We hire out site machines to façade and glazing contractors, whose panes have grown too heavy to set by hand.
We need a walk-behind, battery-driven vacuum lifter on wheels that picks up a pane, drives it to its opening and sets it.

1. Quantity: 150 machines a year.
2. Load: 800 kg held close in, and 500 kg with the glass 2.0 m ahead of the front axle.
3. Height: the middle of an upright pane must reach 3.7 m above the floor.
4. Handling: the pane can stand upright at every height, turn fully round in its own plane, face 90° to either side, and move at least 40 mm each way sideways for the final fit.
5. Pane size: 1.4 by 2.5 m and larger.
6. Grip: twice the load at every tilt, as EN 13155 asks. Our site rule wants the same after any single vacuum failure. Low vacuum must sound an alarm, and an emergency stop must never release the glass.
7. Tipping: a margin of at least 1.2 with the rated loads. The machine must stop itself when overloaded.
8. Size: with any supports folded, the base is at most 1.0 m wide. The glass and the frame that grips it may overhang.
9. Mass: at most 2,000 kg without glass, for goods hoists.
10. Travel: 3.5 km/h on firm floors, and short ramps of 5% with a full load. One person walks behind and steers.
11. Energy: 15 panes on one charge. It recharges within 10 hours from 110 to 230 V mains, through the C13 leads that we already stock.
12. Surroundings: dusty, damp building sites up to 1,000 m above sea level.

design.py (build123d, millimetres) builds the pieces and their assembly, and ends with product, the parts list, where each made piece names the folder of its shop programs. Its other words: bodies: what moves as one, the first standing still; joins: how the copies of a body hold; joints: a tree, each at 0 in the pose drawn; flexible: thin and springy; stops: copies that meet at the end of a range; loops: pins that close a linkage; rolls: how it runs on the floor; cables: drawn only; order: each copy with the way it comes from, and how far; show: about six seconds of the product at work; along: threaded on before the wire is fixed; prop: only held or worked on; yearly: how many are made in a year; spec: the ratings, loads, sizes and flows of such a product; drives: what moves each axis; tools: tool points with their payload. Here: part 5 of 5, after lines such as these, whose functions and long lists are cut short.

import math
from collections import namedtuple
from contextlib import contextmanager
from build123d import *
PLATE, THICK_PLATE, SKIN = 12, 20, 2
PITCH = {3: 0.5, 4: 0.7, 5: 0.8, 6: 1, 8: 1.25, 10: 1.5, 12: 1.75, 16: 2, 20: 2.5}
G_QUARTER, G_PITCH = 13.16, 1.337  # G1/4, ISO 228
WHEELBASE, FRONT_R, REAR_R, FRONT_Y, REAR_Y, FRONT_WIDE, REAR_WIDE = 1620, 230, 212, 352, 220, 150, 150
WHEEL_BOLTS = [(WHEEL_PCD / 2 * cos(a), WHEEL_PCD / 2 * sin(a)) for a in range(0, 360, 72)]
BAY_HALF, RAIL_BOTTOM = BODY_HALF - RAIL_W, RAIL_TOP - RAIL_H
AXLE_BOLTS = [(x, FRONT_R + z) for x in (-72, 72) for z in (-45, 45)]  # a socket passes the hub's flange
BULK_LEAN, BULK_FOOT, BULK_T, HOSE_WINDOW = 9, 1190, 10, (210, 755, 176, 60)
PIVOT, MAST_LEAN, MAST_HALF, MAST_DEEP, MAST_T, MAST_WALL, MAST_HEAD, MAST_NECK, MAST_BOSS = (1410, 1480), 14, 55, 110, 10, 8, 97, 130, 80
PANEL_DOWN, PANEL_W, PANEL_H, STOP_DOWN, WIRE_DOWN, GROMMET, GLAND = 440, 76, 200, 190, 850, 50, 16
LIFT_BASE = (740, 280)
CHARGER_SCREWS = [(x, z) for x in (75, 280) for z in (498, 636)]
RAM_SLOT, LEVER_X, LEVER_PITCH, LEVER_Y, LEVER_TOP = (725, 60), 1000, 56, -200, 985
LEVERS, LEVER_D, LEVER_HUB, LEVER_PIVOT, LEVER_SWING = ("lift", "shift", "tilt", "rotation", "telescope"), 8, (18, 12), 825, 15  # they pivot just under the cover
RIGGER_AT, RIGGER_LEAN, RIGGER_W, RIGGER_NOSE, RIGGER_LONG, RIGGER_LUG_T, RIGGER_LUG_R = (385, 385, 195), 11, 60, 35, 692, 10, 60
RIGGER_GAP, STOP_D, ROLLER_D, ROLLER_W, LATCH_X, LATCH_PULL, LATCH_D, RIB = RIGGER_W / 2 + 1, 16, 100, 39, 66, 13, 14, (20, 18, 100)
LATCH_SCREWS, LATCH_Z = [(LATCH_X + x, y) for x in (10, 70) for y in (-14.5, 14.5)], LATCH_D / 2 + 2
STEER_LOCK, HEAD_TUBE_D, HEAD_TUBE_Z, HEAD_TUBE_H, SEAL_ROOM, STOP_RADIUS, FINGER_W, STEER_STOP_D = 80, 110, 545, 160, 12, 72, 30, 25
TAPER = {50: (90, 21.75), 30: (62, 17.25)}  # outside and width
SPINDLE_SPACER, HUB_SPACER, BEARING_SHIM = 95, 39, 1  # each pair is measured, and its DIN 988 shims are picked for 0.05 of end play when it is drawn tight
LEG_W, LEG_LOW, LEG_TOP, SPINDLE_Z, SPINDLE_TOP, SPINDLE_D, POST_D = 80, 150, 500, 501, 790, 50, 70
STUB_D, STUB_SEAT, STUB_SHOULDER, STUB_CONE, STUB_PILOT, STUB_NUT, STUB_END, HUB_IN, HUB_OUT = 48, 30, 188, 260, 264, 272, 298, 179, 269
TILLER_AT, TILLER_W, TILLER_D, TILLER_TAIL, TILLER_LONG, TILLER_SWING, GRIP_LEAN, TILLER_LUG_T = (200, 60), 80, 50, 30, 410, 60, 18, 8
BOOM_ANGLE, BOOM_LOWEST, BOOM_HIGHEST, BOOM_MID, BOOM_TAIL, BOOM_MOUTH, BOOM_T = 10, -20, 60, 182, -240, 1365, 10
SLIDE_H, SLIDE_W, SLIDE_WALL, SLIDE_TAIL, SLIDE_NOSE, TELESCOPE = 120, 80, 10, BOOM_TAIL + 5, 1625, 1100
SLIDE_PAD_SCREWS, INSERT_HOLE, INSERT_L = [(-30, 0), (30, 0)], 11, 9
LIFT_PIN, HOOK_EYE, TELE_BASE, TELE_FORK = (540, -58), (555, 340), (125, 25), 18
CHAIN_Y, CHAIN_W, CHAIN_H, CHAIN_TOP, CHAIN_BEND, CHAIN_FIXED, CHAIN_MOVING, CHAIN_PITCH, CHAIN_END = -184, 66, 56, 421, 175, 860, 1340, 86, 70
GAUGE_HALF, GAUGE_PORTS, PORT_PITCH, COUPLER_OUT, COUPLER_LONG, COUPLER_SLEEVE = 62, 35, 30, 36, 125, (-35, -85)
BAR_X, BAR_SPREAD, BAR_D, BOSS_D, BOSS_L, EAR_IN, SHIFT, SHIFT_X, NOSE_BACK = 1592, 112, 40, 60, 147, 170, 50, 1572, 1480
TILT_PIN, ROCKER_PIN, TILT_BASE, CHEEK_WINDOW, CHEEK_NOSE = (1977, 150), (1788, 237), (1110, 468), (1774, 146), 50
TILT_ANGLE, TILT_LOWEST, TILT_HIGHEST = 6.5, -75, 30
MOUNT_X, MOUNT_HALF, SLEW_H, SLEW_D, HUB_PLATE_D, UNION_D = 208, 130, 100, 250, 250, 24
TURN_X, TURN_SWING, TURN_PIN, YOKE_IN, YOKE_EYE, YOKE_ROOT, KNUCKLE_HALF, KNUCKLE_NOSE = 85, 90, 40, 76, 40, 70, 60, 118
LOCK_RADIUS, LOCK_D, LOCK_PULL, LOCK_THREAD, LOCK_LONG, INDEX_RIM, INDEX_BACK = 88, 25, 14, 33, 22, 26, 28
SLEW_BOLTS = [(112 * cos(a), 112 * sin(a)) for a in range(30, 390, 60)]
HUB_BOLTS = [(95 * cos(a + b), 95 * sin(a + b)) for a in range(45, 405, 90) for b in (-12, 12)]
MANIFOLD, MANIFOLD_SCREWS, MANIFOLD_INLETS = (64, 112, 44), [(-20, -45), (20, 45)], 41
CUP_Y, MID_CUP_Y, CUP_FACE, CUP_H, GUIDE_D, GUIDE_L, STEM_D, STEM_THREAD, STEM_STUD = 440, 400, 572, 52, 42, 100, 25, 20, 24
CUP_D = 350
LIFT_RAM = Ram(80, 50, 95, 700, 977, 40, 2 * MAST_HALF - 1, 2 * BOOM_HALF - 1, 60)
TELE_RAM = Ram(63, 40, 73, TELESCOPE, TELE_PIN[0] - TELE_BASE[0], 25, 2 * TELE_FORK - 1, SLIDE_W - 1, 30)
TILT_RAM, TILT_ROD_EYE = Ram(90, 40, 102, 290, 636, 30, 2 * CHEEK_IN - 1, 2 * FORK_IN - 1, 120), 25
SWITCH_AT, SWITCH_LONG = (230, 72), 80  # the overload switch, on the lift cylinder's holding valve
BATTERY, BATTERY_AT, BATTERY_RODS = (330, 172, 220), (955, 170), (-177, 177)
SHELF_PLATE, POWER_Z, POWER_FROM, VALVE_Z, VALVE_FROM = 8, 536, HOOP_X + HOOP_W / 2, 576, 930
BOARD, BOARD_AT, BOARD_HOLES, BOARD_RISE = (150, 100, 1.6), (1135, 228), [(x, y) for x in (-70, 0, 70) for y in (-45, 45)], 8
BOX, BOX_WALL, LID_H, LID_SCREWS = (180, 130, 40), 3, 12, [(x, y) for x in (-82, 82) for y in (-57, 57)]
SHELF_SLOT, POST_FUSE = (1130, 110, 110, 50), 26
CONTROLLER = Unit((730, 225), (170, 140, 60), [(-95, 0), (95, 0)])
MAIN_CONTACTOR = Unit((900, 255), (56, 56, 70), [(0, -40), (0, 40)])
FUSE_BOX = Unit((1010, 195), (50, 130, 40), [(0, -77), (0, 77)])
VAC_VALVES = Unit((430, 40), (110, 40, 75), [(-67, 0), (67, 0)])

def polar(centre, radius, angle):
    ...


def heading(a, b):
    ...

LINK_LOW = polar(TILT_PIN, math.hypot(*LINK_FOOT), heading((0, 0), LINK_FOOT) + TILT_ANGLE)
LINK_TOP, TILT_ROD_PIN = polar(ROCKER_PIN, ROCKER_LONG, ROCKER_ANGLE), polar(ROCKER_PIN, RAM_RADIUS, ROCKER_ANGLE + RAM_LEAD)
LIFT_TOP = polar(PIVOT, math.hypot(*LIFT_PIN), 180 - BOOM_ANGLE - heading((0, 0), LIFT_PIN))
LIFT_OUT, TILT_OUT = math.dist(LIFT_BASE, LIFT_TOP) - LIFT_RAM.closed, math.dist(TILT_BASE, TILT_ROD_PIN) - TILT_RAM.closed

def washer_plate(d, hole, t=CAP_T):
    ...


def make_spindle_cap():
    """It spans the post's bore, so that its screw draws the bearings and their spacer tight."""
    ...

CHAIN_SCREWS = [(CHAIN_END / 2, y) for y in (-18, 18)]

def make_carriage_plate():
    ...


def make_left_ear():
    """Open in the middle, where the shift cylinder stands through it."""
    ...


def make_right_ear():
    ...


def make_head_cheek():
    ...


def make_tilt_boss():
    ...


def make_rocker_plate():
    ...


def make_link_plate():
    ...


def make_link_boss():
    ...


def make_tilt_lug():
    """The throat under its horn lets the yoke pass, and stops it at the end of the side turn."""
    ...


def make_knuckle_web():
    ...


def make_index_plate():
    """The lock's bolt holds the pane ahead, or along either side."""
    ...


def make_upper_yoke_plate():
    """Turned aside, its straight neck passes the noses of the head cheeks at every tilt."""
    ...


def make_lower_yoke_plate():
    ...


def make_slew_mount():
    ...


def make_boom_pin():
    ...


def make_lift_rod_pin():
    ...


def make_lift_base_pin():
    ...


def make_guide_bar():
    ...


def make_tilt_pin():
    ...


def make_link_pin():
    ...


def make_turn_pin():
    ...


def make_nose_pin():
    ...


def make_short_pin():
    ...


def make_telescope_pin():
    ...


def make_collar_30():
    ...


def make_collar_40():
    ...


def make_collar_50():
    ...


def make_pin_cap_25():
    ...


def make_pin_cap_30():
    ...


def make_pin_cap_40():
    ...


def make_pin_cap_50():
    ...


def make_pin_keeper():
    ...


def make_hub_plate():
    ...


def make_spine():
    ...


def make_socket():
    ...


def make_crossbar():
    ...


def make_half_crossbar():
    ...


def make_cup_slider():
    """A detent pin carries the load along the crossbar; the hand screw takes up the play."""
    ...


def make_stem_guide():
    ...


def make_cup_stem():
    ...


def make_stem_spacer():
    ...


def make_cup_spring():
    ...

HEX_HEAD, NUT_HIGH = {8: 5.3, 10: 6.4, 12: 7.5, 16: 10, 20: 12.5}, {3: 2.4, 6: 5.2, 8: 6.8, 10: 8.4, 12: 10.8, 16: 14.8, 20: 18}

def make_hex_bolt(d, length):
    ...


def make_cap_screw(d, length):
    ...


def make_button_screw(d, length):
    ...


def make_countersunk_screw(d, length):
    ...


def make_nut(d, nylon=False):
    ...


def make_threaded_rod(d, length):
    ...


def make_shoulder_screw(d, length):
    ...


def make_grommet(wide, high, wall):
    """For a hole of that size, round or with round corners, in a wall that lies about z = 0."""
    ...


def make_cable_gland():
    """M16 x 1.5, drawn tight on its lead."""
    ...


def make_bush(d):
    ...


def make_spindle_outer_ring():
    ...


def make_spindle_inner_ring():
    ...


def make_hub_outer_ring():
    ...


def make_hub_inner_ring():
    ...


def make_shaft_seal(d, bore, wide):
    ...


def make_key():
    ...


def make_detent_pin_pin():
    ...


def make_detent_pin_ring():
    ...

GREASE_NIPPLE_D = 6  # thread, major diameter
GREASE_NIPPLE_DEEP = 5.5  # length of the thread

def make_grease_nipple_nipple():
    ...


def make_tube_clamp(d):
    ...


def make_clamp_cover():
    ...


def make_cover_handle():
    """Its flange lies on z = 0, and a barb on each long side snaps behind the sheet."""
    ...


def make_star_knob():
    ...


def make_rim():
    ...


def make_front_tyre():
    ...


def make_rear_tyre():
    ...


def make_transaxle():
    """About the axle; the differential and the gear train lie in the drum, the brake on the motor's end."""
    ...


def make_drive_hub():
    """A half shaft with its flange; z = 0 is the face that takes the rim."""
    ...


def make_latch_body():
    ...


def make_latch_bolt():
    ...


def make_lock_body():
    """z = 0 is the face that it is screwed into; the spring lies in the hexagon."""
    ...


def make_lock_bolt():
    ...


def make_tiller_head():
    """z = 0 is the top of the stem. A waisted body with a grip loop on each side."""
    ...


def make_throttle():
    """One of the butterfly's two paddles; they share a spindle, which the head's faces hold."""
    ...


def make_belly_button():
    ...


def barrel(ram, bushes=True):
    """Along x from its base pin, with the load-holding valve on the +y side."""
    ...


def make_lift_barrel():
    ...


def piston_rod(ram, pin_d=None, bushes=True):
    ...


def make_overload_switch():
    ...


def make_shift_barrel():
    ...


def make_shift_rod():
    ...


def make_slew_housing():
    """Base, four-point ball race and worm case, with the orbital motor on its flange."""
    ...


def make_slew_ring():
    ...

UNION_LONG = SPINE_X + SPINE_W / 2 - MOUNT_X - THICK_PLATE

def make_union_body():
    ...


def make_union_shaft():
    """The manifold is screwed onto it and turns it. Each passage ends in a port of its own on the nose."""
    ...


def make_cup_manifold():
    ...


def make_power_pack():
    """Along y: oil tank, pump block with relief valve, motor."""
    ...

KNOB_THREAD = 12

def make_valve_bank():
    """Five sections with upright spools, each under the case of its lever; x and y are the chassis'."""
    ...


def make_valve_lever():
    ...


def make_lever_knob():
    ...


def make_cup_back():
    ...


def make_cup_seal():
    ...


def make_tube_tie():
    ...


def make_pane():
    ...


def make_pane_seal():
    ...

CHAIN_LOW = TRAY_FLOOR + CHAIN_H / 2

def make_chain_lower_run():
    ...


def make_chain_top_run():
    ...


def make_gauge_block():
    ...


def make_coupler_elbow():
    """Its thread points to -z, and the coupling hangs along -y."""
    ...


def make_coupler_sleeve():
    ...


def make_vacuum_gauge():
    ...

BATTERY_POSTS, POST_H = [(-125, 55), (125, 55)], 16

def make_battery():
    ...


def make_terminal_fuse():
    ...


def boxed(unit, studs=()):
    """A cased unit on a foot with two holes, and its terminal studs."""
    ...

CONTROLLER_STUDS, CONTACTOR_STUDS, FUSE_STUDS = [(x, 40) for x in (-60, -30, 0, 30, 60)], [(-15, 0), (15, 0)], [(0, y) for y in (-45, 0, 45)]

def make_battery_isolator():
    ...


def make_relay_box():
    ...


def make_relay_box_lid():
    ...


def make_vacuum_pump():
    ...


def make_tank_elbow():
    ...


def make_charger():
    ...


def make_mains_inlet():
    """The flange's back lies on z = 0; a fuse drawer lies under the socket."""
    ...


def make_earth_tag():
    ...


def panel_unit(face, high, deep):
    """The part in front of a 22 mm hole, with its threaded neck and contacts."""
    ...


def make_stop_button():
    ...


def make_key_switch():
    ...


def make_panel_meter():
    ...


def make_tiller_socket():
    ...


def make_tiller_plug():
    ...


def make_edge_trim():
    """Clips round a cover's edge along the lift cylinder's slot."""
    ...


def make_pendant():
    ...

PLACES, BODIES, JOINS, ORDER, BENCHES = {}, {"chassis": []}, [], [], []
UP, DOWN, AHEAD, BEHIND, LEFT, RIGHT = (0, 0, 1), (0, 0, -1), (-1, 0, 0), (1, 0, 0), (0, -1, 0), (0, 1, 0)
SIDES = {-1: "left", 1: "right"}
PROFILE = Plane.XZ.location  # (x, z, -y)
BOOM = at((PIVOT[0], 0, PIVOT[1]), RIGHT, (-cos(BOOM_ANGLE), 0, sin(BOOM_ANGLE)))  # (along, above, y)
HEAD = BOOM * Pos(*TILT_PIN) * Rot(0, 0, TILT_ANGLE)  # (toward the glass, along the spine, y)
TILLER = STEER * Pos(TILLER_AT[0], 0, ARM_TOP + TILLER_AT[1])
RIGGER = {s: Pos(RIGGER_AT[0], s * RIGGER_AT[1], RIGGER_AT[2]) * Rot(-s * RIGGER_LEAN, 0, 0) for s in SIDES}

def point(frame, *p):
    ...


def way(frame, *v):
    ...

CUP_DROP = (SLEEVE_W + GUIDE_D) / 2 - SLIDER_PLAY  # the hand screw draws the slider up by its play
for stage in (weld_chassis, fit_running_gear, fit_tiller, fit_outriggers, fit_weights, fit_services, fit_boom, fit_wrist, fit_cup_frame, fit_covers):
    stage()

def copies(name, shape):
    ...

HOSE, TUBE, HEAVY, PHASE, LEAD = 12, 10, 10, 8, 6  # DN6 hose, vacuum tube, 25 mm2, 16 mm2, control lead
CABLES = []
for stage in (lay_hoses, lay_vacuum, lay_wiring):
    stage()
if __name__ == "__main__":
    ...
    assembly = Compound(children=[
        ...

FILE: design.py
        *copies("Carriage plate", make_carriage_plate()),  # Carriage plate
        *copies("Left ear", make_left_ear()),  # Left ear
        *copies("Right ear", make_right_ear()),  # Right ear
        *copies("Head cheek", make_head_cheek()),  # Head cheek
        *copies("Tilt boss", make_tilt_boss()),  # Tilt boss
        *copies("Rocker plate", make_rocker_plate()),  # Rocker plate
        *copies("Link plate", make_link_plate()),  # Link plate
        *copies("Link boss", make_link_boss()),  # Link boss
        *copies("Tilt lug", make_tilt_lug()),  # Tilt lug
        *copies("Knuckle web", make_knuckle_web()),  # Knuckle web
        *copies("Index plate", make_index_plate()),  # Index plate
        *copies("Upper yoke plate", make_upper_yoke_plate()),  # Upper yoke plate
        *copies("Lower yoke plate", make_lower_yoke_plate()),  # Lower yoke plate
        *copies("Slew mount", make_slew_mount()),  # Slew mount
        *copies("Boom pin", make_boom_pin()),  # Boom pin
        *copies("Lift rod pin", make_lift_rod_pin()),  # Lift rod pin
        *copies("Lift base pin", make_lift_base_pin()),  # Lift base pin
        *copies("Tilt pin", make_tilt_pin()),  # Tilt pin
        *copies("Link pin", make_link_pin()),  # Link pin
        *copies("Turn pin", make_turn_pin()),  # Turn pin
        *copies("Nose pin", make_nose_pin()),  # Nose pin
        *copies("Short pin", make_short_pin()),  # Short pin
        *copies("Telescope pin", make_telescope_pin()),  # Telescope pin
        *copies("Guide bar", make_guide_bar()),  # Guide bar
        *copies("Collar 30", make_collar_30()),  # Collar 30
        *copies("Collar 40", make_collar_40()),  # Collar 40
        *copies("Collar 50", make_collar_50()),  # Collar 50
        *copies("Pin cap 25", make_pin_cap_25()),  # Pin cap 25
        *copies("Pin cap 30", make_pin_cap_30()),  # Pin cap 30
        *copies("Pin cap 40", make_pin_cap_40()),  # Pin cap 40
        *copies("Pin cap 50", make_pin_cap_50()),  # Pin cap 50
        *copies("Pin keeper", make_pin_keeper()),  # Pin keeper
        *copies("Hub plate", make_hub_plate()),  # Hub plate
        *copies("Spine", make_spine()),  # Spine
        *copies("Socket", make_socket()),  # Socket
        *copies("Crossbar", make_crossbar()),  # Crossbar
        *copies("Half crossbar", make_half_crossbar()),  # Half crossbar
        *copies("Cup slider", make_cup_slider()),  # Cup slider
        *copies("Stem guide", make_stem_guide()),  # Stem guide
        *copies("Cup stem", make_cup_stem()),  # Cup stem
        *copies("Spindle cap", make_spindle_cap()),  # Spindle cap
        *copies("Stem spacer", make_stem_spacer()),  # Stem spacer
        *copies("Cup spring", make_cup_spring()),  # Cup spring
        *copies("Hex bolt M10x20", make_hex_bolt(10, 20)),  # Hex bolt M10x20
        *copies("Hex bolt M12x16", make_hex_bolt(12, 16)),  # Hex bolt M12x16
        *copies("Hex bolt M12x25", make_hex_bolt(12, 25)),  # Hex bolt M12x25
        *copies("Hex bolt M12x40", make_hex_bolt(12, 40)),  # Hex bolt M12x40
        *copies("Hex bolt M16x60", make_hex_bolt(16, 60)),  # Hex bolt M16x60
        *copies("Hex bolt M16x100", make_hex_bolt(16, 100)),  # Hex bolt M16x100
        *copies("Hex bolt M20x40", make_hex_bolt(20, 40)),  # Hex bolt M20x40
        *copies("Cap screw M3x20", make_cap_screw(3, 20)),  # Cap screw M3x20
        *copies("Cap screw M4x20", make_cap_screw(4, 20)),  # Cap screw M4x20
        *copies("Cap screw M4x50", make_cap_screw(4, 50)),  # Cap screw M4x50
        *copies("Cap screw M6x10", make_cap_screw(6, 10)),  # Cap screw M6x10
        *copies("Cap screw M6x12", make_cap_screw(6, 12)),  # Cap screw M6x12
        *copies("Cap screw M6x16", make_cap_screw(6, 16)),  # Cap screw M6x16
        *copies("Cap screw M6x20", make_cap_screw(6, 20)),  # Cap screw M6x20
        *copies("Cap screw M6x35", make_cap_screw(6, 35)),  # Cap screw M6x35
        *copies("Cap screw M8x16", make_cap_screw(8, 16)),  # Cap screw M8x16
        *copies("Cap screw M10x120", make_cap_screw(10, 120)),  # Cap screw M10x120
        *copies("Cap screw M12x30", make_cap_screw(12, 30)),  # Cap screw M12x30
        *copies("Cap screw M12x40", make_cap_screw(12, 40)),  # Cap screw M12x40
        *copies("Button screw M4x10", make_button_screw(4, 10)),  # Button screw M4x10
        *copies("Button screw M6x8", make_button_screw(6, 8)),  # Button screw M6x8
        *copies("Button screw M6x10", make_button_screw(6, 10)),  # Button screw M6x10
        *copies("Button screw M6x12", make_button_screw(6, 12)),  # Button screw M6x12
        *copies("Button screw M6x20", make_button_screw(6, 20)),  # Button screw M6x20
        *copies("Button screw M8x12", make_button_screw(8, 12)),  # Button screw M8x12
        *copies("Button screw M8x16", make_button_screw(8, 16)),  # Button screw M8x16
        *copies("Button screw M8x20", make_button_screw(8, 20)),  # Button screw M8x20
        *copies("Button screw M10x20", make_button_screw(10, 20)),  # Button screw M10x20
        *copies("Countersunk screw M3x10", make_countersunk_screw(3, 10)),  # Countersunk screw M3x10
        *copies("Countersunk screw M8x20", make_countersunk_screw(8, 20)),  # Countersunk screw M8x20
        *copies("Threaded rod M8x260", make_threaded_rod(8, 260)),  # Threaded rod M8x260
        *copies("Nut M6", make_nut(6)),  # Nut M6
        *copies("Lock nut M3", make_nut(3, nylon=True)),  # Lock nut M3
        *copies("Lock nut M6", make_nut(6, nylon=True)),  # Lock nut M6
        *copies("Lock nut M8", make_nut(8, nylon=True)),  # Lock nut M8
        *copies("Lock nut M16", make_nut(16, nylon=True)),  # Lock nut M16
        *copies("Lock nut M20", make_nut(20, nylon=True)),  # Lock nut M20
        *copies("Large washer M20", washer_plate(60, 21, 4)),  # Large washer M20
        *copies("Friction washer", washer_plate(50, 16.5, 2)),  # Friction washer
        *copies("Pad insert", washer_plate(INSERT_HOLE + 0.04, 8, INSERT_L)),  # Pad insert
        *copies("Board spacer", washer_plate(6, 3.2, BOARD_RISE)),  # Board spacer
        *copies("Panel nut", washer_plate(29, 22, 6)),  # Panel nut
        *copies("Weld nut M10", make_nut(10)),  # Weld nut M10
        *copies("Washer M16", washer_plate(30, 17, 3)),  # Washer M16
        *copies("Spindle shim", washer_plate(62, SPINDLE_D + 0.1, BEARING_SHIM)),  # Spindle shim
        *copies("Hub shim", washer_plate(42, STUB_SEAT + 0.1, BEARING_SHIM)),  # Hub shim
        *copies("Grease nipple", make_grease_nipple_nipple()),  # Grease nipple
        *copies("Shoulder screw 10x60", make_shoulder_screw(10, 60)),  # Shoulder screw 10x60
        *copies("Cable gland", make_cable_gland()),  # Cable gland
        *copies("Large grommet", make_grommet(GROMMET, GROMMET, MAST_WALL)),  # Large grommet
        *copies("Window grommet", make_grommet(*HOSE_WINDOW[2:], BULK_T)),  # Window grommet
        *copies("Shelf grommet", make_grommet(*SHELF_SLOT[2:], SHELF_PLATE)),  # Shelf grommet
        *copies("Detent pin", make_detent_pin_pin()),  # Detent pin
        *copies("Detent ring", make_detent_pin_ring()),  # Detent ring
        *copies("Star knob", make_star_knob()),  # Star knob
        *copies("Spindle key", make_key()),  # Spindle key
        *copies("Bush 25", make_bush(25)),  # Bush 25
        *copies("Bush 30", make_bush(30)),  # Bush 30
        *copies("Bush 40", make_bush(40)),  # Bush 40
        *copies("Bush 50", make_bush(50)),  # Bush 50
        *copies("Spindle bearing cup", make_spindle_outer_ring()),  # Spindle bearing cup
        *copies("Spindle bearing cone", make_spindle_inner_ring()),  # Spindle bearing cone
        *copies("Hub bearing cup", make_hub_outer_ring()),  # Hub bearing cup
        *copies("Hub bearing cone", make_hub_inner_ring()),  # Hub bearing cone
        *copies("Spindle seal", make_shaft_seal(POST_D, TAPER[SPINDLE_D][0], 10)),  # Spindle seal
        *copies("Hub seal", make_shaft_seal(STUB_D, TAPER[STUB_SEAT][0], 8)),  # Hub seal
        *copies("Rim", make_rim()),  # Rim
        *copies("Front tyre", make_front_tyre()),  # Front tyre
        *copies("Rear tyre", make_rear_tyre()),  # Rear tyre
        *copies("Transaxle", make_transaxle()),  # Transaxle
        *copies("Drive hub", make_drive_hub()),  # Drive hub
        *copies("Latch body", make_latch_body()),  # Latch body
        *copies("Latch bolt", make_latch_bolt()),  # Latch bolt
        *copies("Lock body", make_lock_body()),  # Lock body
        *copies("Lock bolt", make_lock_bolt()),  # Lock bolt
        *copies("Tube tie", make_tube_tie()),  # Tube tie
        *copies("Tube clamp", make_tube_clamp(TUBE)),  # Tube clamp
        *copies("Hose clamp", make_tube_clamp(HOSE)),  # Hose clamp
        *copies("Clamp cover", make_clamp_cover()),  # Clamp cover
        *copies("Clamp screw, thread lock", make_cap_screw(6, 65)),  # Clamp screw, thread lock
        *copies("Tiller head", make_tiller_head()),  # Tiller head
        *copies("Throttle", make_throttle()),  # Throttle
        *copies("Belly button", make_belly_button()),  # Belly button
        *copies("Lift barrel", make_lift_barrel()),  # Lift barrel
        *copies("Lift rod", piston_rod(LIFT_RAM)),  # Lift rod
        *copies("Overload switch", make_overload_switch()),  # Overload switch
        *copies("Telescope barrel", barrel(TELE_RAM, bushes=False)),  # Telescope barrel
        *copies("Telescope rod", piston_rod(TELE_RAM, bushes=False)),  # Telescope rod
        *copies("Tilt barrel", barrel(TILT_RAM)),  # Tilt barrel
        *copies("Tilt rod", piston_rod(TILT_RAM, TILT_ROD_EYE)),  # Tilt rod
        *copies("Shift barrel", make_shift_barrel()),  # Shift barrel
        *copies("Shift rod", make_shift_rod()),  # Shift rod
        *copies("Slew housing", make_slew_housing()),  # Slew housing
        *copies("Slew ring", make_slew_ring()),  # Slew ring
        *copies("Union body", make_union_body()),  # Union body
        *copies("Union shaft", make_union_shaft()),  # Union shaft
        *copies("Cup manifold", make_cup_manifold()),  # Cup manifold
        *copies("Power pack", make_power_pack()),  # Power pack
        *copies("Valve bank", make_valve_bank()),  # Valve bank
        *copies("Valve lever", make_valve_lever()),  # Valve lever
        *copies("Lever knob", make_lever_knob()),  # Lever knob
        *copies("Edge trim", make_edge_trim()),  # Edge trim
        *copies("Cover handle", make_cover_handle()),  # Cover handle
        *copies("Cup back", make_cup_back()),  # Cup back
        *copies("Cup seal", make_cup_seal()),  # Cup seal
        *copies("Chain lower run", make_chain_lower_run()),  # Chain lower run
        *copies("Chain top run", make_chain_top_run()),  # Chain top run
        *copies("Gauge block", make_gauge_block()),  # Gauge block
        *copies("Coupler elbow", make_coupler_elbow()),  # Coupler elbow

        *copies("Coupler sleeve", make_coupler_sleeve()),  # Coupler sleeve
        *copies("Vacuum gauge", make_vacuum_gauge()),  # Vacuum gauge
        *copies("Battery", make_battery()),  # Battery
        *copies("Terminal fuse", make_terminal_fuse()),  # Terminal fuse
        *copies("Battery isolator", make_battery_isolator()),  # Battery isolator
        *copies("Traction controller", boxed(CONTROLLER, CONTROLLER_STUDS)),  # Traction controller
        *copies("Contactor", boxed(MAIN_CONTACTOR, CONTACTOR_STUDS)),  # Contactor
        *copies("Fuse box", boxed(FUSE_BOX, FUSE_STUDS)),  # Fuse box
        *copies("Relay box", make_relay_box()),  # Relay box
        *copies("Relay box lid", make_relay_box_lid()),  # Relay box lid
        *copies("Vacuum pump", make_vacuum_pump()),  # Vacuum pump
        *copies("Vacuum valves", boxed(VAC_VALVES)),  # Vacuum valves
        *copies("Tank elbow", make_tank_elbow()),  # Tank elbow
        *copies("Charger", make_charger()),  # Charger
        *copies("Mains inlet", make_mains_inlet()),  # Mains inlet
        *copies("Earth tag", make_earth_tag()),  # Earth tag
        *copies("Stop button", make_stop_button()),  # Stop button
        *copies("Key switch", make_key_switch()),  # Key switch
        *copies("Battery meter", make_panel_meter()),  # Battery meter
        *copies("Vacuum alarm", make_panel_meter()),  # Vacuum alarm
        *copies("Overload alarm", panel_unit(30, 10, 40)),  # Overload alarm
        *copies("Tiller socket", make_tiller_socket()),  # Tiller socket
        *copies("Tiller plug", make_tiller_plug()),  # Tiller plug
        *copies("Pendant", make_pendant()),  # Pendant
        *copies("Pane", make_pane()),  # Pane
        *copies("Pane seal", make_pane_seal()),  # Pane seal
    ])

ORANGE, BLUE, BLACK, ZINC, CHROME, STAINLESS, RUBBER = "#f58a1c paint", "#1b236b paint", "#17181a paint", "zinc steel", "chrome", "stainless steel", "black rubber"
# The 42CrMo4 is bought quenched and tempered.
S355, S235, DC01, ALLOY, INOX, ACETAL = "structural steel S355", "mild steel S235", "steel DC01", "alloy steel 42CrMo4", "stainless steel 304", "acetal (POM)"
WHEEL = "foam-filled wheel with lugged tyre on a 10 inch steel rim, 1300 kg at 6 km/h"
TRANSAXLE = "electric transaxle 24 V 1.2 kW, brushless motor with Hall sensors, 65:1 gearbox, differential, 20 N m spring-applied brake, 2400 kg axle load"
LATCH = "spring latch with a 14 mm bolt"
DETENT = "detent pin 10 x 60 with ring, stainless, 47 kN double shear"
LOCK = "spring index plunger M33x2 with a hardened 25 mm bolt, travel 14, spring force 25 to 60 N"
TILLER_HEAD = "tiller head 24 V with butterfly throttle and belly button"
SHIFT_RAM = "hydraulic cylinder 40/22 x 100, flange mounted, with holding valve, 160 bar"
SLEW = "worm slewing drive 7 inch, 62:1, with orbital hydraulic motor 32 cm3 and holding valve"
UNION = "rotary vacuum union, two passages, each with its own 10 mm port on the body and on the shaft"
COUPLER = "swivel elbow G1/4 with quick coupling for 10 mm tube"
CONNECTOR = "keyed circular connector, 7 poles, flanged socket and screwed plug, IP67"
VALVES = "hydraulic valve bank, five spring-centred lever sections, pump switch, second switch and 85 bar port relief on the fifth, 20 L/min, 250 bar"
CHAIN = "energy chain 56 x 66, pitch 86, ready-harnessed with six DN6 hoses and two 10 mm vacuum tubes"
CUP = f"vacuum cup {CUP_D} mm with shut-off valve, 5.0 kN at -60 kPa, 6.0 kN at -72 kPa"
GLASS = "insulating glass unit 8-10-8, 1420 x 4150"


def made(name, material, finish, *threads):
    return {name: {"folder": name.lower().replace(" ", "_"), "material": material, "finish": finish, **({"threads": threads[0]} if threads else {})}}


def bought(name, material, finish, grams, threads=None):
    return {"bought": name, "material": material, "finish": finish, "grams": grams, **({"threads": threads} if threads else {})}


def tapped(d, points, start, end, pitch=None):
    return [{"male": False, "d": d, "pitch": pitch or PITCH[d], "from": [x, y, start], "to": [x, y, end]} for x, y in points]


def stud(d, start, end, pitch=None):
    return [{**tapped(d, [(0, 0)], start, end, pitch)[0], "male": True}]


def chain_threads(u, w):
    return [{"male": False, "d": 8, "pitch": PITCH[8], "from": [u + x, w - CHAIN_H / 2, z], "to": [u + x, w - CHAIN_H / 2 + 18, z]} for x, z in CHAIN_SCREWS]


def cylinder(spec):
    return f"hydraulic cylinder {spec.bore}/{spec.rod} x {spec.stroke}, built to order with cross-tube eyes and a holding valve, 160 bar"


AXLE_THREADS = [{"male": False, "d": 12, "pitch": PITCH[12], "from": [x, s * (BAY_HALF - PLATE), z - FRONT_R], "to": [x, s * (BAY_HALF - PLATE - 16), z - FRONT_R]} for x, z in AXLE_BOLTS for s in SIDES]
SWITCH_THREAD = [{"male": False, "d": G_QUARTER, "pitch": G_PITCH, "from": [*SWITCH_AT, 0], "to": [SWITCH_AT[0] - 14, SWITCH_AT[1], 0]}]
COUPLER_THREADS = [{"male": False, "d": G_QUARTER, "pitch": G_PITCH, "from": [s * PORT_PITCH / 2, -GAUGE_HALF, GAUGE_PORTS], "to": [s * PORT_PITCH / 2, 14 - GAUGE_HALF, GAUGE_PORTS]} for s in SIDES]
TILLER_THREADS = [{"male": False, "d": 8, "pitch": PITCH[8], "from": [0, s * (TILLER_D - 9) / 2, -30], "to": [0, 0, -30]} for s in SIDES]


def joint(name, kind, on, moves, where, axis, span=None, **more):
    return {"name": name, "type": kind, "on": on, "moves": moves, "at": where, "axis": list(axis), **({"range": span} if span else {}), **more}


def side_joints(s, side):
    n, frame = 1 + (s > 0), RIGGER[s]
    return [joint(f"{side} front wheel", "hinge", "chassis", f"{side} front wheel", [0, s * FRONT_Y, FRONT_R], LEFT),
            joint(f"{side} rear wheel", "hinge", "steering", f"{side} rear wheel", [WHEELBASE, s * REAR_Y, REAR_R], LEFT),
            joint(f"{side} outrigger", "hinge", "chassis", f"{side} outrigger", point(frame, 0, 0, 0), way(frame, 0, 0, s), [0, 90], after={f"{side} latch": LATCH_PULL},
                  holds_by=[f"Latch bolt-{n}", f"Upper hinge lug-{n}"]),
            joint(f"{side} latch", "slide", f"{side} outrigger", f"{side} latch", point(frame, LATCH_X, 0, RIGGER_W / 2 + LATCH_Z), way(frame, 1, 0, 0), [0, LATCH_PULL]),
            joint(f"{side} roller", "hinge", f"{side} outrigger", f"{side} roller", point(frame, RIGGER_LONG + THICK_PLATE + ROLLER_W / 2, 0, 0), way(frame, 1, 0, 0))]


product = {
    "name": "Glazing robot 800 kg",
    "yearly": 150,
    "pieces": {
        **made("Floor", S355, ORANGE),
        **made("Rail", S355, ORANGE),
        **made("Cross member", S355, ORANGE),
        **made("Axle plate", S355, ORANGE),
        **made("Bumper", S355, ORANGE),
        **made("Tow lug", S355, ORANGE),
        **made("Mast side", S355, ORANGE),
        **made("Right mast side", S355, ORANGE),
        **made("Mast front", S355, ORANGE),
        **made("Mast back", S355, ORANGE),
        **made("Mast boss", S355, ORANGE),
        **made("Keel", S355, ORANGE),
        **made("Bulkhead", S355, ORANGE),
        **made("Cover post", S355, ORANGE),
        **made("Hoop", S235, ORANGE),
        **made("Power shelf", S235, ORANGE),
        **made("Isolator plate", S235, ORANGE),
        **made("Valve shelf", S235, ORANGE),
        **made("Tail side", S355, ORANGE),
        **made("Tail deck", S355, ORANGE),
        **made("Tail web", S355, ORANGE),
        **made("Tail end", S355, ORANGE),
        **made("Weight bar", S355, ORANGE),
        **made("Weight peg", S355, ORANGE),
        **made("Head tube", S355, ORANGE),
        **made("Stop bar", S235, ORANGE),
        **made("Steering stop", S355, ORANGE),
        **made("Hinge rib", S355, ORANGE),
        **made("Upper hinge lug", S355, ORANGE),
        **made("Lower hinge lug", S355, ORANGE),
        **made("Side weight", S235, BLUE),
        **made("Rear weight", S235, BLUE),
        **made("Hood nose facet", DC01, BLUE),
        **made("Hood slope facet", DC01, BLUE),
        **made("Hood top facet", DC01, BLUE),
        **made("Hood front", DC01, BLUE),
        **made("Left hood side", DC01, BLUE),
        **made("Right hood side", DC01, BLUE),
        **made("Left cover", DC01, BLUE),
        **made("Right cover", DC01, BLUE),
        **made("Switch panel", DC01, BLACK),
        **made("Pendant holder", INOX, STAINLESS),
        **made("Vacuum shelf", DC01, ZINC),
        **made("Tank shell", S235, BLACK),
        **made("Tank foot", S235, BLACK),
        **made("Tank lid", S235, BLACK),
        **made("Battery frame", S235, ORANGE),
        **made("Battery strap", S235, ZINC),
        **made("Relay board", "FR4", "green"),
        **made("Outrigger tube", S355, ORANGE),
        **made("Outrigger sleeve", S355, ORANGE),
        **made("Outrigger end", S355, ORANGE),
        **made("Roller guard", S235, ORANGE),
        **made("Roller", ACETAL, "#ece6cf plastic"),
        **made("Roller sleeve", S355, ZINC),
        **made("Steering leg", S355, ORANGE),
        **made("Axle cheek", S355, ORANGE),
        **made("Leg cap", S355, ORANGE),
        **made("Spindle", S355, ORANGE),
        **made("Spindle spacer", S235, "steel"),
        **made("Hub spacer", S235, "steel"),
        **made("Stub axle", S355, ORANGE),
        **made("Seal sleeve", S355, "steel"),
        **made("Rear hub", S355, ZINC),
        **made("Steering post", S355, ORANGE),
        **made("Stop finger", S355, ORANGE),
        **made("Steering arm", S235, ORANGE),
        **made("Tiller lug", S355, ORANGE),
        **made("Tiller stop", S235, ORANGE),
        **made("Tiller stem", S235, BLACK),
        **made("Tiller sleeve", S235, BLACK),
        **made("Left boom half", S355, ORANGE),
        **made("Right boom half", S355, ORANGE),
        **made("Boom cheek", S355, ORANGE),
        **made("Boom cap", S355, ORANGE),
        **made("Telescope lug", S355, ORANGE),
        **made("Shoe lug", S355, ORANGE),
        **made("Wear shoe", S355, "blackened steel"),
        **made("Shoe pad", ACETAL, "white plastic"),
        **made("Mouth pad", ACETAL, "white plastic"),
        **made("Tail pad", ACETAL, "white plastic"),
        **made("Pad shim", DC01, ZINC),
        **made("Tray arm", S355, ORANGE),
        **made("Chain tray", DC01, BLACK),
        **made("Tray end", DC01, BLACK),
        **made("Guard pad", S355, ORANGE),
        **made("Gauge guard", DC01, BLACK),
        **made("Slide tube", S355, ORANGE),
        **made("Nose plate", S355, ORANGE),
        **made("Guide boss", S355, ORANGE),
        **made("Chain post", S235, ORANGE),
        **made("Chain shelf", S235, ORANGE),
        **made("Carriage plate", S355, ORANGE),
        **made("Left ear", S355, ORANGE),
        **made("Right ear", S355, ORANGE),
        **made("Head cheek", S355, ORANGE),
        **made("Tilt boss", S355, ORANGE),
        **made("Rocker plate", S355, ORANGE),
        **made("Link plate", S355, ORANGE),
        **made("Link boss", S355, ORANGE),
        **made("Tilt lug", "structural steel S690", ORANGE),
        **made("Knuckle web", S355, ORANGE),
        **made("Index plate", S355, ORANGE),
        **made("Upper yoke plate", S355, ORANGE),
        **made("Lower yoke plate", S355, ORANGE),
        **made("Slew mount", S355, ORANGE),
        **made("Boom pin", ALLOY, CHROME),
        **made("Lift rod pin", ALLOY, CHROME),
        **made("Lift base pin", ALLOY, CHROME),
        **made("Tilt pin", ALLOY, CHROME),
        **made("Link pin", ALLOY, CHROME),
        **made("Turn pin", ALLOY, CHROME),
        **made("Nose pin", ALLOY, ZINC),
        **made("Short pin", ALLOY, ZINC),
        **made("Telescope pin", ALLOY, ZINC),
        **made("Guide bar", ALLOY, CHROME),
        **made("Collar 30", S355, ORANGE),
        **made("Collar 40", S355, ORANGE),
        **made("Collar 50", S355, ORANGE),
        **made("Pin cap 25", S235, ZINC),
        **made("Pin cap 30", S235, ZINC),
        **made("Pin cap 40", S235, ZINC),
        **made("Pin cap 50", S235, ZINC),
        **made("Pin keeper", S235, ZINC),
        **made("Hub plate", S355, ZINC),
        **made("Spine", S355, ZINC),
        **made("Socket", S355, ZINC),
        **made("Crossbar", S355, ZINC),
        **made("Half crossbar", S355, ZINC),
        **made("Cup slider", S355, ZINC),
        **made("Stem guide", S355, ZINC),
        **made("Cup stem", ALLOY, CHROME),
        **made("Spindle cap", S355, ZINC),
        **made("Stem spacer", S235, ZINC),
        **made("Cup spring", INOX, STAINLESS),
        "Hex bolt M10x20": {"bought": "ISO4017 M10x20"},
        "Hex bolt M12x16": {"bought": "ISO4017 M12x16"},
        "Hex bolt M12x25": {"bought": "ISO4017 M12x25"},
        "Hex bolt M12x40": {"bought": "ISO4017 M12x40"},
        "Hex bolt M16x60": {"bought": "ISO4017 M16x60"},
        "Hex bolt M16x100": {"bought": "ISO4017 M16x100"},
        "Hex bolt M20x40": {"bought": "ISO4017 M20x40"},
        "Cap screw M3x20": {"bought": "ISO4762 M3x20", "finish": ZINC},
        "Cap screw M4x20": {"bought": "ISO4762 M4x20", "finish": ZINC},
        "Cap screw M4x50": {"bought": "ISO4762 M4x50", "finish": ZINC},
        "Cap screw M6x10": {"bought": "ISO4762 M6x10", "finish": ZINC},
        "Cap screw M6x12": {"bought": "ISO4762 M6x12", "finish": ZINC},
        "Cap screw M6x16": {"bought": "ISO4762 M6x16", "finish": ZINC},
        "Cap screw M6x20": {"bought": "ISO4762 M6x20", "finish": ZINC},
        "Cap screw M6x35": {"bought": "ISO4762 M6x35", "finish": ZINC},
        "Cap screw M8x16": {"bought": "ISO4762 M8x16", "finish": ZINC},
        "Cap screw M10x120": {"bought": "ISO4762 M10x120", "finish": ZINC},
        "Cap screw M12x30": {"bought": "ISO4762 M12x30", "finish": ZINC},
        "Cap screw M12x40": {"bought": "ISO4762 M12x40", "finish": ZINC},
        "Button screw M4x10": {"bought": "ISO7380 M4x10", "finish": ZINC},
        "Button screw M6x8": {"bought": "ISO7380 M6x8", "finish": ZINC},
        "Button screw M6x10": {"bought": "ISO7380 M6x10", "finish": ZINC},
        "Button screw M6x12": {"bought": "ISO7380 M6x12", "finish": ZINC},
        "Button screw M6x20": {"bought": "ISO7380 M6x20", "finish": ZINC},
        "Button screw M8x12": {"bought": "ISO7380 M8x12", "finish": ZINC},
        "Button screw M8x16": {"bought": "ISO7380 M8x16", "finish": ZINC},
        "Button screw M8x20": {"bought": "ISO7380 M8x20", "finish": ZINC},
        "Button screw M10x20": {"bought": "ISO7380 M10x20", "finish": ZINC},
        "Countersunk screw M3x10": {"bought": "ISO10642 M3x10", "finish": ZINC},
        "Countersunk screw M8x20": {"bought": "ISO10642 M8x20", "finish": ZINC},
        "Threaded rod M8x260": {"bought": "ROD M8x260"},
        "Nut M6": {"bought": "ISO4032 M6"},
        "Lock nut M3": {"bought": "ISO10511 M3"},
        "Lock nut M6": {"bought": "ISO7040 M6"},
        "Lock nut M8": {"bought": "ISO7040 M8"},
        "Lock nut M16": {"bought": "ISO7040 M16"},
        "Lock nut M20": {"bought": "ISO7040 M20"},
        "Large washer M20": bought("large washer ISO 7093 M20", "steel", ZINC, 78),
        "Friction washer": bought("nylon friction washer 16.5 x 50 x 2", "PA6", "black plastic", 4),
        "Pad insert": bought("knurled press-in insert M8 x 9 for an 11 mm hole", "brass", "brass", 3.5, tapped(8, [(0, 0)], INSERT_L, 0)),
        "Board spacer": bought("spacer sleeve 3.2 x 6 x 8", "PA6", "white plastic", 0.2),
        "Panel nut": bought("fixing ring M22x1.5", "PA6", "black plastic", 3, tapped(22, [(0, 0)], 6, 0, 1.5)),
        "Weld nut M10": bought("hexagon weld nut DIN 929 M10", "mild steel S235", ZINC, 11, tapped(10, [(0, 0)], NUT_HIGH[10], 0)),
        "Washer M16": {"bought": "ISO7089 M16"},
        "Spindle shim": bought("shim ring 50 x 62 x 1, steel, DIN 988", "steel", "steel", 8),
        "Hub shim": bought("shim ring 30 x 42 x 1, steel, DIN 988", "steel", "steel", 5),
        "Grease nipple": bought("grease nipple M6, DIN 71412 A, straight", "steel", ZINC, 3.1, stud(GREASE_NIPPLE_D, -GREASE_NIPPLE_DEEP, 0)),
        "Shoulder screw 10x60": bought("shoulder screw ISO 7379 10 x 60, M8", "steel", ZINC, 52, stud(8, -60, -73)),
        "Cable gland": bought("brass cable gland M16 x 1.5, cable 5 to 9 mm, IP68", "brass", "nickel-plated", 26, stud(GLAND, 0, -6, 1.5)),
        "Large grommet": bought("grommet for a 50 hole in 8 mm plate", "rubber EPDM", RUBBER, 10),
        "Window grommet": bought("grommet strip for 10 mm plate", "rubber EPDM", RUBBER, 35),
        "Shelf grommet": bought("grommet strip for 8 mm plate", "rubber EPDM", RUBBER, 20),
        "Detent pin": bought(DETENT, INOX, STAINLESS, 49.3),
        "Detent ring": bought(DETENT, INOX, STAINLESS, 1.77),
        "Star knob": bought("star knob 50, M10x20 stud, DIN 6336", "steel stud in PA6", "black plastic", 57, stud(10, 0, -20)),
        "Spindle key": bought("parallel key DIN 6885 A 14 x 9 x 50", "steel C45", "steel", 47),
        "Bush 25": bought("flanged composite bush 25 x 28 x 21.5, flange 35", "steel strip with sintered bronze and PTFE lining", "tin-plated steel", 24),
        "Bush 30": bought("flanged composite bush 30 x 34 x 26, flange 42", "steel strip with sintered bronze and PTFE lining", "tin-plated steel", 45),
        "Bush 40": bought("flanged composite bush 40 x 44 x 26, flange 53", "steel strip with sintered bronze and PTFE lining", "tin-plated steel", 62),
        "Bush 50": bought("flanged composite bush 50 x 55 x 40, flange 66", "steel strip with sintered bronze and PTFE lining", "tin-plated steel", 135),
        "Spindle bearing cup": bought("taper roller bearing 30210, 50 x 90 x 21.75", "bearing steel 100Cr6", "ground steel", 178),
        "Spindle bearing cone": bought("taper roller bearing 30210, 50 x 90 x 21.75", "bearing steel 100Cr6", "ground steel", 362),
        "Hub bearing cup": bought("taper roller bearing 30206, 30 x 62 x 17.25", "bearing steel 100Cr6", "ground steel", 80),
        "Hub bearing cone": bought("taper roller bearing 30206, 30 x 62 x 17.25", "bearing steel 100Cr6", "ground steel", 150),
        "Spindle seal": bought("rotary shaft seal 70 x 90 x 10, type A", "rubber NBR", RUBBER, 30),
        "Hub seal": bought("rotary shaft seal 48 x 62 x 8, type A", "rubber NBR", RUBBER, 18),
        "Rim": bought(WHEEL, "steel", "#b9bcc4 paint", 5200),
        "Front tyre": bought(WHEEL, "rubber", RUBBER, 11000),
        "Rear tyre": bought(WHEEL, "rubber", RUBBER, 8500),
        "Transaxle": bought(TRANSAXLE, "aluminium and steel", BLACK, 41000, AXLE_THREADS),
        "Drive hub": bought(TRANSAXLE, "steel", BLACK, 4200, tapped(12, WHEEL_BOLTS, 0, -14)),
        "Latch body": bought(LATCH, "steel", ZINC, 170),
        "Latch bolt": bought(LATCH, "steel C45", ZINC, 145),
        "Lock body": bought(LOCK, "steel", "blackened steel", 280, stud(LOCK_THREAD, 0, -LOCK_LONG, 2)),
        "Lock bolt": bought(LOCK, "steel with a PA6 knob", "black plastic", 250),
        "Tube tie": {**bought("hook-and-loop strap 25 x 1.5", "nylon", "black fabric", 10), "flexible": True},
        "Tube clamp": bought("twin tube clamp 2 x 10, DIN 3015-3", "aluminium", "aluminium", 60),
        "Hose clamp": bought("twin hose clamp 2 x 12, smooth bores, DIN 3015-3", "PP", "black plastic", 15),
        "Clamp cover": bought("cover plate for a twin clamp of size 1, DIN 3015-3", "steel", ZINC, 23),
        "Clamp screw, thread lock": {"bought": "ISO4762 M6x65", "finish": ZINC},
        "Tiller head": bought(TILLER_HEAD, "PA6-GF30", "#26282a plastic", 1700, TILLER_THREADS),
        "Throttle": bought(TILLER_HEAD, "PA6", "#e8b424 plastic", 35),
        "Belly button": bought(TILLER_HEAD, "PA6", "#b8232f plastic", 70),
        "Lift barrel": bought(cylinder(LIFT_RAM), "steel", "#b4b6bc paint", 18500, SWITCH_THREAD),
        "Lift rod": bought(cylinder(LIFT_RAM), "steel, hard chromed", CHROME, 16500),
        "Overload switch": bought("hydraulic pressure switch G1/4, 250 bar, two changeover contacts 24 V 4 A, with plug", "steel", ZINC, 220, stud(G_QUARTER, 0, -12, G_PITCH)),
        "Telescope barrel": bought(cylinder(TELE_RAM), "steel", "#77757a paint", 12000),
        "Telescope rod": bought(cylinder(TELE_RAM), "steel, hard chromed", CHROME, 12500),
        "Tilt barrel": bought(cylinder(TILT_RAM), "steel", BLACK, 14000),
        "Tilt rod": bought(cylinder(TILT_RAM), "steel, hard chromed", CHROME, 8000),
        "Shift barrel": bought(SHIFT_RAM, "steel", ZINC, 2300),
        "Shift rod": bought(SHIFT_RAM, "steel, hard chromed", CHROME, 1150, tapped(12, [(0, 0)], EAR_IN, EAR_IN - 26)),
        "Slew housing": bought(SLEW, "ductile iron", "#3a3a3c paint", 16000, tapped(12, SLEW_BOLTS, 0, 22)),
        "Slew ring": bought(SLEW, "steel", BLACK, 9000, tapped(12, HUB_BOLTS, SLEW_H, SLEW_H - 24)),
        "Union body": bought(UNION, "aluminium", BLACK, 350),
        "Union shaft": bought(UNION, "stainless steel", STAINLESS, 900, stud(UNION_D, UNION_LONG + MANIFOLD[2], UNION_LONG, 1.5)),
        "Cup manifold": bought("vacuum manifold, two separate circuits, each with an inlet and five 10 mm ports", "aluminium", "#505256 paint", 700, tapped(UNION_D, [(0, 0)], 0, MANIFOLD[2], 1.5)),
        "Power pack": bought("hydraulic power pack 24 V 1.2 kW, 3.5 L/min at 160 bar, 5 L tank with filler neck, relief valve, return filter", "steel", BLACK, 21000),
        "Valve bank": bought(VALVES, "cast iron", ZINC, 15000),
        "Valve lever": bought(VALVES, "steel", ZINC, 85, stud(LEVER_D, LEVER_TOP - LEVER_PIVOT + KNOB_THREAD, LEVER_TOP - LEVER_PIVOT)),
        "Lever knob": bought("tapered knob 26, M8", "bakelite", "black plastic", 20, tapped(8, [(0, 0)], 0, KNOB_THREAD + 3)),
        "Edge trim": bought("steel-cored edge trim clip for 2 mm sheet", "PVC", "black plastic", 60),
        "Cover handle": bought("snap-in recessed handle 112 x 68 for 2 mm sheet", "PA6", "black plastic", 35),
        "Cup back": bought(CUP, "aluminium", "aluminium", 1900, tapped(STEM_THREAD, [(0, 0)], 0, 26)),
        "Cup seal": bought(CUP, "rubber NBR", RUBBER, 1420),
        "Chain lower run": {**bought(CHAIN, "PA6", "black plastic", 3800, chain_threads(CHAIN_FIXED, CHAIN_LOW)), "inside": "#e9e6cf plastic"},
        "Chain top run": {**bought(CHAIN, "PA6", "black plastic", 3700, chain_threads(CHAIN_MOVING, CHAIN_TOP)), "inside": "#e9e6cf plastic"},
        "Gauge block": bought("vacuum filter block, two circuits, G1/4", "aluminium", BLACK, 800, tapped(G_QUARTER, [(0, -34), (0, 34)], 60, 46, G_PITCH) + COUPLER_THREADS),
        "Coupler elbow": bought(COUPLER, "brass", "brass", 190, stud(G_QUARTER, 0, -11, G_PITCH)),
        "Coupler sleeve": bought(COUPLER, "PA6", "black plastic", 15),
        "Vacuum gauge": bought("vacuum gauge 63, -1 to 0 bar, G1/4 below", "stainless steel", STAINLESS, 120, stud(G_QUARTER, 0, -11, G_PITCH)),
        "Battery": bought("sealed lead-acid battery 12 V 110 Ah with terminal caps", "lead in ABS", "dark grey plastic", 33000, tapped(8, BATTERY_POSTS, BATTERY[2] + POST_H, BATTERY[2] + POST_H - 14)),
        "Terminal fuse": bought("battery terminal fuse 160 A, M8, with insulating cap", "PA6", "red plastic", 45, stud(8, 0, -12)),
        "Battery isolator": bought("battery isolator switch 24 V 250 A", "PA6", "black plastic", 300),
        "Traction controller": bought("brushless traction controller 24 V 150 A with precharge, contactor and brake outputs, creep input and terminal cover", "aluminium", "aluminium", 1700),
        "Contactor": bought("DC contactor 24 V 200 A", "PA6", "black plastic", 450),
        "Fuse box": bought("fuse box 24 V with 200 A positive and negative bars: 15 A vacuum, 10 A control, 30 A charger", "PA6", "black plastic", 300),
        "Relay box": bought("enclosure 180 x 130 x 40, IP54, with seven membrane cable entries", "ABS", "grey plastic", 160, tapped(4, LID_SCREWS, BOX[2], BOX[2] - 12)),
        "Relay box lid": bought("clear lid 180 x 130 with foamed-in gasket", "PC", "clear", 110),
        "Vacuum pump": bought("diaphragm vacuum pump 24 V 60 W, 32 L/min, -85 kPa", "aluminium", "aluminium", 2200),
        "Vacuum valves": bought("vacuum valve block 24 V 6 W: non-return valve, pump switch -75 to -80 kPa, warning switch at -72 kPa, bistable release valve", "aluminium", "aluminium", 650),
        "Tank elbow": bought("push-in elbow 10 mm, M12", "brass", "nickel", 35, stud(12, 0, -8)),
        "Charger": bought("switch-mode battery charger 24 V 15 A, 110 to 230 V, 92% efficient, double insulated", "aluminium", "aluminium", 2600, tapped(6, CHARGER_SCREWS, 0, 14)),
        "Mains inlet": bought("IEC appliance inlet C14, 10 A, with fuse T5A, screwed, 6.3 mm tabs", "PA6", "black plastic", 18),
        "Earth tag": bought("ring terminal M6 for 2.5 mm2", "copper", "tin-plated steel", 1.5),
        "Stop button": bought("emergency stop button 22 mm, 40 mm head, twist release, 2 NC, for panels to 8 mm", "PA6", "#a01c22 plastic", 56, stud(22, 0, -45, 1.5)),
        "Key switch": bought("panel key switch 22 mm, 3 positions (off, on, overload release with spring return), 2 contacts 24 V 5 A", "PA6", CHROME, 60, stud(22, 0, -45, 1.5)),
        "Battery meter": bought("battery meter 24 V, 22 mm", "ABS", "grey plastic", 30, stud(22, 0, -40, 1.5)),
        "Vacuum alarm": bought("flashing buzzer 6 to 28 V, 22 mm", "ABS", "red plastic", 30, stud(22, 0, -40, 1.5)),
        "Overload alarm": bought("flashing buzzer 24 V, 22 mm", "ABS", "#e8b424 plastic", 30, stud(22, 0, -40, 1.5)),
        "Tiller socket": bought(CONNECTOR, "zinc", "nickel-plated", 70),
        "Tiller plug": bought(CONNECTOR, "zinc", "nickel-plated", 60),
        "Pendant": bought("pendant 24 V with suction button and two separately wired release buttons", "ABS", "black plastic", 650),
        "Pane": {**bought(GLASS, "glass", "clear", 235000), "prop": True},
        "Pane seal": {**bought(GLASS, "aluminium", BLACK, 5000), "prop": True},
    },
    "bodies": BODIES,
    # Screws in tapped holes go in with thread locker. The pane hangs on the cups by vacuum alone, and is listed with their body
    "joins": JOINS,
    "joints": [
        joint("steering", "hinge", "chassis", "steering", [WHEELBASE, 0, HEAD_TUBE_Z + HEAD_TUBE_H / 2], UP, [-STEER_LOCK, STEER_LOCK]),
        joint("tiller", "hinge", "steering", "tiller", point(TILLER, 0, 0, 0), RIGHT, [0, TILLER_SWING], holds_by=["Friction washer-1", "Tiller stem-1"]),
        *(j for s, side in SIDES.items() for j in side_joints(s, side)),
        *(joint(f"{axis} lever", "hinge", "chassis", f"{axis} lever", [LEVER_X + k * LEVER_PITCH, LEVER_Y, LEVER_PIVOT], BEHIND, [-LEVER_SWING, LEVER_SWING], holds_by="hand") for k, axis in enumerate(LEVERS)),
        joint("lift", "hinge", "chassis", "boom", point(BOOM, 0, 0, 0), RIGHT, [BOOM_LOWEST - BOOM_ANGLE, BOOM_HIGHEST - BOOM_ANGLE]),
        joint("lift barrel", "hinge", "chassis", "lift barrel", point(PROFILE, *LIFT_BASE, 0), RIGHT),
        joint("lift rod", "slide", "lift barrel", "lift rod", point(PROFILE, *LIFT_BASE, 0), way(PROFILE, *polar((0, 0), 1, heading(LIFT_BASE, LIFT_TOP)), 0), [-LIFT_OUT, LIFT_RAM.stroke - LIFT_OUT]),
        joint("telescope", "slide", "boom", "slide", point(BOOM, BOOM_MOUTH, BOOM_MID, 0), way(BOOM, 1, 0, 0), [0, TELESCOPE]),
        joint("side shift", "slide", "slide", "carriage", point(BOOM, BAR_X, BOOM_MID, 0), RIGHT, [-SHIFT, SHIFT]),
        joint("tilt", "hinge", "carriage", "knuckle", point(HEAD, 0, 0, 0), RIGHT, [TILT_LOWEST - TILT_ANGLE, TILT_HIGHEST - TILT_ANGLE]),
        joint("rocker", "hinge", "carriage", "rocker", point(BOOM, *ROCKER_PIN, 0), RIGHT),
        joint("link", "hinge", "rocker", "link", point(BOOM, *LINK_TOP, 0), RIGHT),
        joint("tilt barrel", "hinge", "carriage", "tilt barrel", point(BOOM, *TILT_BASE, 0), RIGHT),
        joint("tilt rod", "slide", "tilt barrel", "tilt rod", point(BOOM, *TILT_BASE, 0), way(BOOM, *polar((0, 0), 1, heading(TILT_BASE, TILT_ROD_PIN)), 0), [-TILT_OUT, TILT_RAM.stroke - TILT_OUT]),
        joint("side turn", "hinge", "knuckle", "yoke", point(HEAD, TURN_X, 0, 0), way(HEAD, 0, 1, 0), [-TURN_SWING, TURN_SWING], after={"turn lock": LOCK_PULL, "lift": 10, "tilt": -26.5},
              holds_by=["Lock bolt-1", "Index plate-1"]),
        joint("turn lock", "slide", "yoke", "turn lock", point(HEAD, TURN_X + LOCK_RADIUS, -YOKE_IN, 0), way(HEAD, 0, -1, 0), [0, LOCK_PULL], holds_by=["Lock bolt-1", "Lock body-1"]),
        joint("rotation", "hinge", "yoke", "cup frame", point(HEAD, MOUNT_X + SLEW_H, 0, 0), way(HEAD, 1, 0, 0), [-180, 180]),
    ],
    "loops": [{"between": ["lift rod", "boom"], "at": point(BOOM, *LIFT_PIN, 0), "axis": RIGHT},
              {"between": ["link", "knuckle"], "at": point(BOOM, *LINK_LOW, 0), "axis": RIGHT},
              {"between": ["tilt rod", "rocker"], "at": point(BOOM, *TILT_ROD_PIN, 0), "axis": RIGHT}],
    "stops": [{"joint": "steering", "at": -STEER_LOCK, "between": ["Stop finger-1", "Steering stop-1"]}, {"joint": "steering", "at": STEER_LOCK, "between": ["Stop finger-1", "Steering stop-2"]},
              *({"joint": "side turn", "at": -s * TURN_SWING, "between": ["Upper yoke plate-1", f"Tilt lug-{n + 1}"]} for n, s in enumerate(SIDES)),
              {"joint": "tiller", "at": 0, "between": ["Tiller stem-1", "Tiller stop-1"]}, {"joint": "tiller", "at": TILLER_SWING, "between": ["Tiller stem-1", "Tiller stop-2"]},
              *({"joint": f"{side} outrigger", "at": angle, "between": [f"Outrigger tube-{n + 1}", f"Stop bar-{2 * n + k}"]} for n, side in enumerate(SIDES.values()) for angle, k in ((90, 1), (0, 2)))],
    # Rated at 140 bar, peak at the relief valve's 160; speeds from the pump's 3.5 L/min, throttled for the side shift. The brake of a cylinder is its holding valve.
    # The lift gives 31 kN m at its lowest, 37 when level and 28 at its highest, and is listed level; the tilt gives 13 kN m in mid-range, and is listed at its weakest
    # The telescope and the side shift are listed drawing in, their weaker way. A port relief of 85 bar holds the telescope's push to the same 26 kN, so that its rod can't buckle.
    # With 500 kg at full reach its pads lie 341 apart and carry 48 and 56 kN; it draws in with 11 kN greased, and with 25 kN at twice that friction.
    "drives": [*({"joint": f"{side} front wheel", "by": ["Transaxle-1", f"Drive hub-{n + 1}"], "rated": 125, "peak": 320, "speed": 276, "brake": True} for n, side in enumerate(SIDES.values())),
               {"joint": "lift", "by": ["Lift barrel-1", "Lift rod-1"], "rated": 37000, "peak": 42500, "speed": 1.2, "brake": True},
               {"joint": "telescope", "by": ["Telescope barrel-1", "Telescope rod-1"], "rated": 26000, "peak": 29700, "speed": 19, "brake": True},
               {"joint": "side shift", "by": ["Shift barrel-1", "Shift rod-1"], "rated": 12000, "peak": 14000, "speed": 15, "brake": True},
               {"joint": "tilt", "by": ["Tilt barrel-1", "Tilt rod-1"], "rated": 5500, "peak": 6300, "speed": 3.5, "brake": True},
               {"joint": "rotation", "by": ["Slew housing-1", "Slew ring-1"], "rated": 1000, "peak": 1300, "speed": 9, "brake": True}],
    # The overload switch keeps to it: at 105 bar under the lift's piston, where every boom angle and reach still has 1.2 times against tipping, it stops the pump. Overridden by the key, it no longer does, and the machine can tip.
    # The six cups carry the whole chart. At -72 kPa, where the vacuum alarm stops, they hold twice the 800 kg at every tilt, and either circuit alone still holds it.
    # Where one circuit must hold twice the load, 400 kg is the most; 800 kg takes twelve cups or more, whose places on the frame are still to be found
    # The head is turned aside with the outriggers out, the wheels straight and the spine plumb, where it has no pull of its own. Turned left, it rotates past the chain with the side shift centred or to the left.
    "tools": [{"on": "Spine-1", "at": point(HEAD, CUP_FACE, -CUP_DROP, 0), "payload_kg": 800}],
    "rolls": {"along": AHEAD, "wheels": [[f"{side} {end} wheel", f"{end.capitalize()} tyre-{n + 1}"] for end in ("front", "rear") for n, side in enumerate(SIDES.values())]},

    # 24 V from two 12 V 110 Ah batteries in series, through a 160 A fuse on the plus post, the isolator and the fuse box; the negative bar takes every return.
    #   Power, 25 mm2: main contactor -> traction controller (150 A peak) -> three 16 mm2 phases to the transaxle, and one lead for its brake and Hall sensors;
    #       main contactor -> pump contactor -> power pack (70 A).
    #   Control, 10 A fuse: key switch -> rear stop button -> front stop button -> the controller's logic, which alone feeds the main contactor's coil and the brake.
    #       So the key or either button drops every drive, the brake sets and the holding valves shut. The controller feeds the battery meter and reads the tiller's throttle and belly button.
    #   Pump contactor's coil, on the control fuse: the controller's logic terminal, behind key and stop buttons -> the valve bank's pump switch, closed while a lever is moved -> overload switch. At 105 bar this changes over to the overload alarm,
    #       and only the second switch, closed by drawing the telescope in, still runs the pump. From 70 bar its other contact holds the controller to 1 km/h, so that braking can't tip the machine.
    #       Overload release: held past "on" against its spring, the key's second contact joins the alarm's feed to the coil, through a third core of the alarm's lead. The alarm goes on sounding,
    #       and the boom can be lowered off its top stop, where the holding valve traps the pump's pressure, or raised from below level with a full load.
    #   Vacuum, 15 A fuse, ahead of key and stop buttons: relay board, with a 5 A fuse for each circuit and 2 A for the pendant. The suction button sets two latching relays, and each pump (2.5 A)
    #       then runs by its own pump switch, with or without the pendant. Release takes both buttons, one in each lead of the release valves (0.25 A each) and the latches' reset coils.
    #       While suction is latched the alarm sounds if either circuit is short of -72 kPa or has lost its supply; a 9 V battery on the board backs it.
    #   Charging, 30 A fuse: the charger, 15 A. It takes mains through an inlet with a T5A fuse, whose earth goes to a stud on the hood and on to the chassis; the paint is scraped off under the tags.
    # The hydraulic axes are guided by eye and have no encoders; each cylinder bottoms at or just past the end of its range, before any links meet.
    "cables": CABLES,
    "order": ORDER,
    "show": [{"move": {"roll": 500, "tiller": 35, "lift": 12, "tilt": -14, "lift lever": 12, "tilt lever": -12, "left latch": LATCH_PULL, "right latch": LATCH_PULL}, "seconds": 1.2},
             {"move": {"left outrigger": 90, "right outrigger": 90, "steering": 25}, "seconds": 0.9},
             {"move": {"left latch": 0, "right latch": 0, "steering": 0, "turn lock": LOCK_PULL, "lift": 16, "tilt": -32.5}, "seconds": 0.6},
             {"move": {"side turn": 30, "lift lever": 0, "tilt lever": 0}, "seconds": 0.5},
             {"move": {"side turn": 0}, "seconds": 0.5},
             {"move": {"turn lock": 0, "rotation": 90, "rotation lever": 12}, "seconds": 1.2},
             {"move": {"lift": 30, "telescope": 700, "tilt": -46.5, "rotation lever": 0, "telescope lever": 12}, "seconds": 1.4},
             {"move": {"side shift": 45, "telescope lever": 0, "shift lever": 12}, "seconds": 0.5}],
    "spec": {"grams": 1880000, "volts": 24},
}
